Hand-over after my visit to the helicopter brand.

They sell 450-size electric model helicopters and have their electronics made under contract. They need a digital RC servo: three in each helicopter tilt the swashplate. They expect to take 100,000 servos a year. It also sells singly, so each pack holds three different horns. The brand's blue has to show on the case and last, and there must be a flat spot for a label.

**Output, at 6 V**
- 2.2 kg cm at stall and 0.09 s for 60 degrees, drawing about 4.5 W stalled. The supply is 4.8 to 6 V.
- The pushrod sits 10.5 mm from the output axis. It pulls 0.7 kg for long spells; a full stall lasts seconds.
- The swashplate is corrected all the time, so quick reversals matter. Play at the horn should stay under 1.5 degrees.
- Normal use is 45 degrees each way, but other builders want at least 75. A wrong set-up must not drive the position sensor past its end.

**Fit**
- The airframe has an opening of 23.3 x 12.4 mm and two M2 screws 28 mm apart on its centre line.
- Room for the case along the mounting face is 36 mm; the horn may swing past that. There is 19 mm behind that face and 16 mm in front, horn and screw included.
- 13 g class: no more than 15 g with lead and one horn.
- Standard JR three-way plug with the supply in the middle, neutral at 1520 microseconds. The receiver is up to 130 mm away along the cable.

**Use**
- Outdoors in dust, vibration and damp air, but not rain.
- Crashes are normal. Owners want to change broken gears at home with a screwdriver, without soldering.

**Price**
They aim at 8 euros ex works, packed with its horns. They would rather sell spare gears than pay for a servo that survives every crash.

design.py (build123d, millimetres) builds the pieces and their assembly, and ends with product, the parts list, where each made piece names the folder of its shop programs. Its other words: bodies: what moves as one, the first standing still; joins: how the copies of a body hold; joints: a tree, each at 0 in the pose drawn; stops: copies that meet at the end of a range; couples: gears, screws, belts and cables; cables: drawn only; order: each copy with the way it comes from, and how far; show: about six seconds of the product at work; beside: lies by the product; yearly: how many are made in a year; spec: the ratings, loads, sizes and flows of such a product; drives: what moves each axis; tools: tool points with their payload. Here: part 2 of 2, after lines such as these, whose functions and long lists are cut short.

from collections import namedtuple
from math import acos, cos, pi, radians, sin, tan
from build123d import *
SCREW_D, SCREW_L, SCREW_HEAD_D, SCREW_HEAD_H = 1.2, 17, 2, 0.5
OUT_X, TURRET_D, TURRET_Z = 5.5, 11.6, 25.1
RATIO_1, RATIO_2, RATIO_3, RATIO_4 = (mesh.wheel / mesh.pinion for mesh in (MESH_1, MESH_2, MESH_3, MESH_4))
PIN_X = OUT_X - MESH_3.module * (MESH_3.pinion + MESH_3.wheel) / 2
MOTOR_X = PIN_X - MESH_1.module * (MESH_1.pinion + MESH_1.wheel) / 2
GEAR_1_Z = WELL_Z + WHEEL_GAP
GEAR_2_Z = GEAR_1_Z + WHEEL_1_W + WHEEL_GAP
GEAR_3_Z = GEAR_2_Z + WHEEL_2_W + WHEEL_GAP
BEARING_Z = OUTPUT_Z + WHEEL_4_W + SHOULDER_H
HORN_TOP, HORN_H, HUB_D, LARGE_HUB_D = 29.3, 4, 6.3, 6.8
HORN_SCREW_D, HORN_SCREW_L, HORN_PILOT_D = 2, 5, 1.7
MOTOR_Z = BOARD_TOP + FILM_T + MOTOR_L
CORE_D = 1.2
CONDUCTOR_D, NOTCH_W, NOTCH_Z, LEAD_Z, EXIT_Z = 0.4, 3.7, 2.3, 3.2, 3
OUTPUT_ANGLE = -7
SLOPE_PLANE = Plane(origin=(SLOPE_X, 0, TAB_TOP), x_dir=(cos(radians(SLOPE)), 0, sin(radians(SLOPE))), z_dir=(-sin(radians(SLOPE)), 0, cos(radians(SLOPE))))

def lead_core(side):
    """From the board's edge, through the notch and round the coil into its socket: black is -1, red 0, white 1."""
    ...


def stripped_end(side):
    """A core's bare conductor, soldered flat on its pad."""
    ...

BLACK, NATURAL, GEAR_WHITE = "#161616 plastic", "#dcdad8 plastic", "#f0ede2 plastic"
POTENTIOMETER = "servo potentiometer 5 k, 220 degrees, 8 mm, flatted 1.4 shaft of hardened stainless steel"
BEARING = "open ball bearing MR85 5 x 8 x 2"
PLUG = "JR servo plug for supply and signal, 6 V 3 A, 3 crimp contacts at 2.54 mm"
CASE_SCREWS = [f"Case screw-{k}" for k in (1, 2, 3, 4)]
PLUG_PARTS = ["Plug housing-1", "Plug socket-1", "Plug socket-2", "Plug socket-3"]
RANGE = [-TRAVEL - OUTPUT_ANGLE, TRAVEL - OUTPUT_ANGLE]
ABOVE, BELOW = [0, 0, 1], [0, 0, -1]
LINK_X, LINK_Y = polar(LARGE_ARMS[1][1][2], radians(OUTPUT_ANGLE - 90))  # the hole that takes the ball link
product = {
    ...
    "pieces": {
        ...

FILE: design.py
        "Potentiometer": {"bought": POTENTIOMETER, "material": "PBT-GF30", "finish": "#5aa546 plastic", "grams": 0.35},
        "Potentiometer shaft": {"bought": POTENTIOMETER, "material": "stainless steel 420", "finish": "steel", "grams": 0.17},
        "Gear pin": {"bought": "hardened and ground pin 1 e7 x 13", "material": "bearing steel 100Cr6", "finish": "steel", "grams": 0.08},
        "Bearing outer ring": {"bought": BEARING, "material": "bearing steel 100Cr6", "finish": "steel", "grams": 0.18},
        "Bearing inner ring": {"bought": BEARING, "material": "bearing steel 100Cr6", "finish": "steel", "grams": 0.1},
        "Case screw": {"bought": "thread-forming pan head screw for plastics 1.2 x 17", "material": "steel", "finish": "blackened steel", "grams": 0.15,
                       "threads": [{"male": True, "d": SCREW_D, "pitch": -0.4, "from": [0, 0, 0], "to": [0, 0, -SCREW_L]}]},
        "Horn screw": {"bought": "thread-forming truss head screw for plastics 2 x 5", "material": "steel", "finish": "blackened steel", "grams": 0.24,
                       "threads": [{"male": True, "d": HORN_SCREW_D, "pitch": -0.6, "from": [0, 0, 0], "to": [0, 0, -HORN_SCREW_L]}]},
        "Plug housing": {"bought": PLUG, "material": "PBT-GF30", "finish": BLACK, "grams": 0.22},
        "Plug socket": {"bought": PLUG, "material": "phosphor bronze", "finish": "gold", "grams": 0.06},
    },
    "bodies": {
        "case": ["Base-1", "Middle case-1", "Gear cover-1", "Frame-1"],
        "output": ["Output gear-1", "Potentiometer shaft-1", "Bearing inner ring-1", "Large cross horn-1", "Horn screw-1"],
        "gear 3": ["Gear 3 pinion-1", "Gear 3 wheel-1"],
        "gear 2": ["Gear 2-1"],
        "gear 1": ["Gear 1-1"],
        "rotor": ["Motor rotor-1", "Motor pinion-1"],
    },
    "joins": [
        ["Motor pinion-1", "Motor rotor-1", "press"],
        ["Motor-1", "Frame-1", "glue"],
        ["Motor-1", "Middle case-1", "glue"],  # heat-conducting adhesive over 90 mm2 of saddle: the middle case is the motor's heat sink
        ["Motor-1", "Board-1", "solder"],
        ["Gear 3 wheel-1", "Gear 3 pinion-1", "overmould"],
        ["Potentiometer-1", "Frame-1", "glue"],  # the crush ribs hold it true while the adhesive between them cures
        ["Potentiometer-1", "Board-1", "solder"],
        ["Guard-1", "Frame-1", "glue"],  # likewise, at the same station
        ["Insulating film-1", "Board-1", "glue"],
        ["Potentiometer shaft-1", "Output gear-1", "press"],  # a push fit: the flat and its crush ribs carry the turn
        # The bearing is pressed on the gear alone, on an anvil; the cover slips over it, and lifts off for a gear change
        ["Bearing inner ring-1", "Output gear-1", "press"],
        ["Label-1", "Gear cover-1", "glue"],
    ],
    "joints": [
        {"name": "output", "type": "hinge", "on": "case", "moves": "output", "at": [OUT_X, 0, BEARING_Z], "axis": [0, 0, 1], "range": RANGE},
        {"name": "gear 3", "type": "hinge", "on": "case", "moves": "gear 3", "at": [PIN_X, 0, GEAR_3_Z], "axis": [0, 0, 1]},
        {"name": "gear 2", "type": "hinge", "on": "case", "moves": "gear 2", "at": [OUT_X, 0, GEAR_2_Z], "axis": [0, 0, 1]},  # it runs on the potentiometer's shaft
        {"name": "gear 1", "type": "hinge", "on": "case", "moves": "gear 1", "at": [PIN_X, 0, GEAR_1_Z], "axis": [0, 0, 1]},
        {"name": "rotor", "type": "hinge", "on": "case", "moves": "rotor", "at": [MOTOR_X, 0, MOTOR_Z], "axis": [0, 0, 1]},
    ],
    "stops": [{"joint": "output", "at": end, "between": ["Output gear-1", "Gear cover-1"]} for end in RANGE],
    "couples": [
        {"follows": "gear 3", "drive": "output", "ratio": -RATIO_4, "between": ["Gear 3 pinion-1", "Output gear-1"]},
        {"follows": "gear 2", "drive": "gear 3", "ratio": -RATIO_3, "between": ["Gear 2-1", "Gear 3 wheel-1"]},
        {"follows": "gear 1", "drive": "gear 2", "ratio": -RATIO_2, "between": ["Gear 1-1", "Gear 2-1"]},
        {"follows": "rotor", "drive": "gear 1", "ratio": -RATIO_1, "between": ["Motor pinion-1", "Gear 1-1"]},
    ],
    # 1.35 mN m x 248 x 65% gives the 0.216 N m stalled, a third of it lasting; 27500 rpm / 248 = 665 degrees a second, 0.09 s for 60
    "drives": [{"joint": "output", "by": ["Motor-1", "Motor rotor-1"], "rated": 0.072, "peak": 0.216, "speed": 665, "brake": False}],
    "tools": [{"on": "Large cross horn-1", "at": [OUT_X + LINK_X, LINK_Y, HORN_TOP], "payload_kg": 0.7}],
    # Rails: 4.8 to 6 V from the receiver, 0.75 A stalled, by the red and black cores (28 AWG) to J1; 3.3 V, 10 mA, from regulator U2.
    # Motor: H-bridge Q1 to Q4 (4 A), with level shifters Q5 and Q6, on the 6 V rail, by its two rigid pins in the board at M1.
    # Potentiometer: across the 3.3 V rail on its three rigid pins, its wiper to the ADC of controller U1.
    # Command: pulses by the white core to U1's capture input, 1520 microseconds at neutral and 10 a degree; U1's firmware, which also cuts the current in a long stall, is left out
    # There is no brake, fuse or stop button; the servo stops with its supply.
    "cables": [
        *[{"d": CORE_D, "finish": finish, "through": lead_core(side)} for side, finish in ((-1, "#141414 plastic"), (0, "#c4161c plastic"), (1, "#dcd8d0 plastic"))],
        *[{"d": CONDUCTOR_D, "finish": "tin", "through": stripped_end(side)} for side in (-1, 0, 1)],
    ],
    "order": [
        {"put": ["Frame-1"]},
        {"put": ["Potentiometer-1", "Potentiometer shaft-1"], "from": ABOVE, "travel": 16},
        {"put": ["Guard-1"], "from": ABOVE, "travel": 10},
        {"put": ["Middle case-1"], "from": BELOW, "travel": 15},
        # Motor and lead are soldered to the board in the open; the motor's can then leads the board onto the potentiometer's pins
        {"group": "motor", "steps": [{"put": ["Motor-1", "Motor rotor-1"]}, {"put": ["Motor pinion-1"], "from": ABOVE, "travel": 4}]},
        {"group": "board", "steps": [{"put": ["Board-1"]}, {"put": ["Insulating film-1"], "from": ABOVE, "travel": 4}, {"put": ["@motor"], "from": ABOVE, "travel": 5}]},
        {"put": ["@board"], "from": BELOW, "travel": 18},
        {"put": PLUG_PARTS, "from": [1, 0, 0], "travel": 6},  # it comes with the board, on the lead that is already soldered
        {"put": ["Gear pin-1"], "from": ABOVE, "travel": 14},
        {"put": ["Gear 1-1"], "from": ABOVE, "travel": 12},
        {"put": ["Gear 2-1"], "from": ABOVE, "travel": 10},
        {"group": "gear 3", "steps": [{"put": ["Gear 3 pinion-1"]}, {"put": ["Gear 3 wheel-1"], "from": BELOW, "travel": 3}]},  # the wheel is moulded on, not slid on
        {"put": ["@gear 3"], "from": ABOVE, "travel": 9},
        {"group": "output", "steps": [{"put": ["Output gear-1"]}, {"put": ["Bearing outer ring-1", "Bearing inner ring-1"], "from": ABOVE, "travel": 7}]},
        {"put": ["@output"], "from": ABOVE, "travel": 8},
        {"put": ["Gear cover-1"], "from": ABOVE, "travel": 15},
        {"put": ["Base-1"], "from": BELOW, "travel": 6},
        {"put": CASE_SCREWS, "from": BELOW, "travel": 19},
        {"put": ["Label-1"], "from": list(SLOPE_PLANE.z_dir), "travel": 6},
        {"put": ["Large cross horn-1"], "from": ABOVE, "travel": 5},
        {"put": ["Horn screw-1"], "from": ABOVE, "travel": 8},
        {"put": ["Small cross horn-1", "Disc horn-1"], "from": ABOVE, "travel": 6},
    ],
    "show": [
        {"move": {"output": 45 - OUTPUT_ANGLE}, "seconds": 0.8},
        {"move": {"output": -45 - OUTPUT_ANGLE}, "seconds": 1},
        {"move": {"output": -OUTPUT_ANGLE}, "seconds": 0.6},
        {"move": {"output": 85 - OUTPUT_ANGLE}, "seconds": 1},
        {"move": {"output": -85 - OUTPUT_ANGLE}, "seconds": 1.6},
        {"move": {"output": 0}, "seconds": 1},
    ],
    "beside": ["Small cross horn-1", "Disc horn-1"],
    "spec": {"grams": 13, "volts": 6, "watts": 4.5, "mates": [["Gear cover-1", "holes 28"]], "loads": [{"joint": "output", "newton_metres": 0.216}]},
}
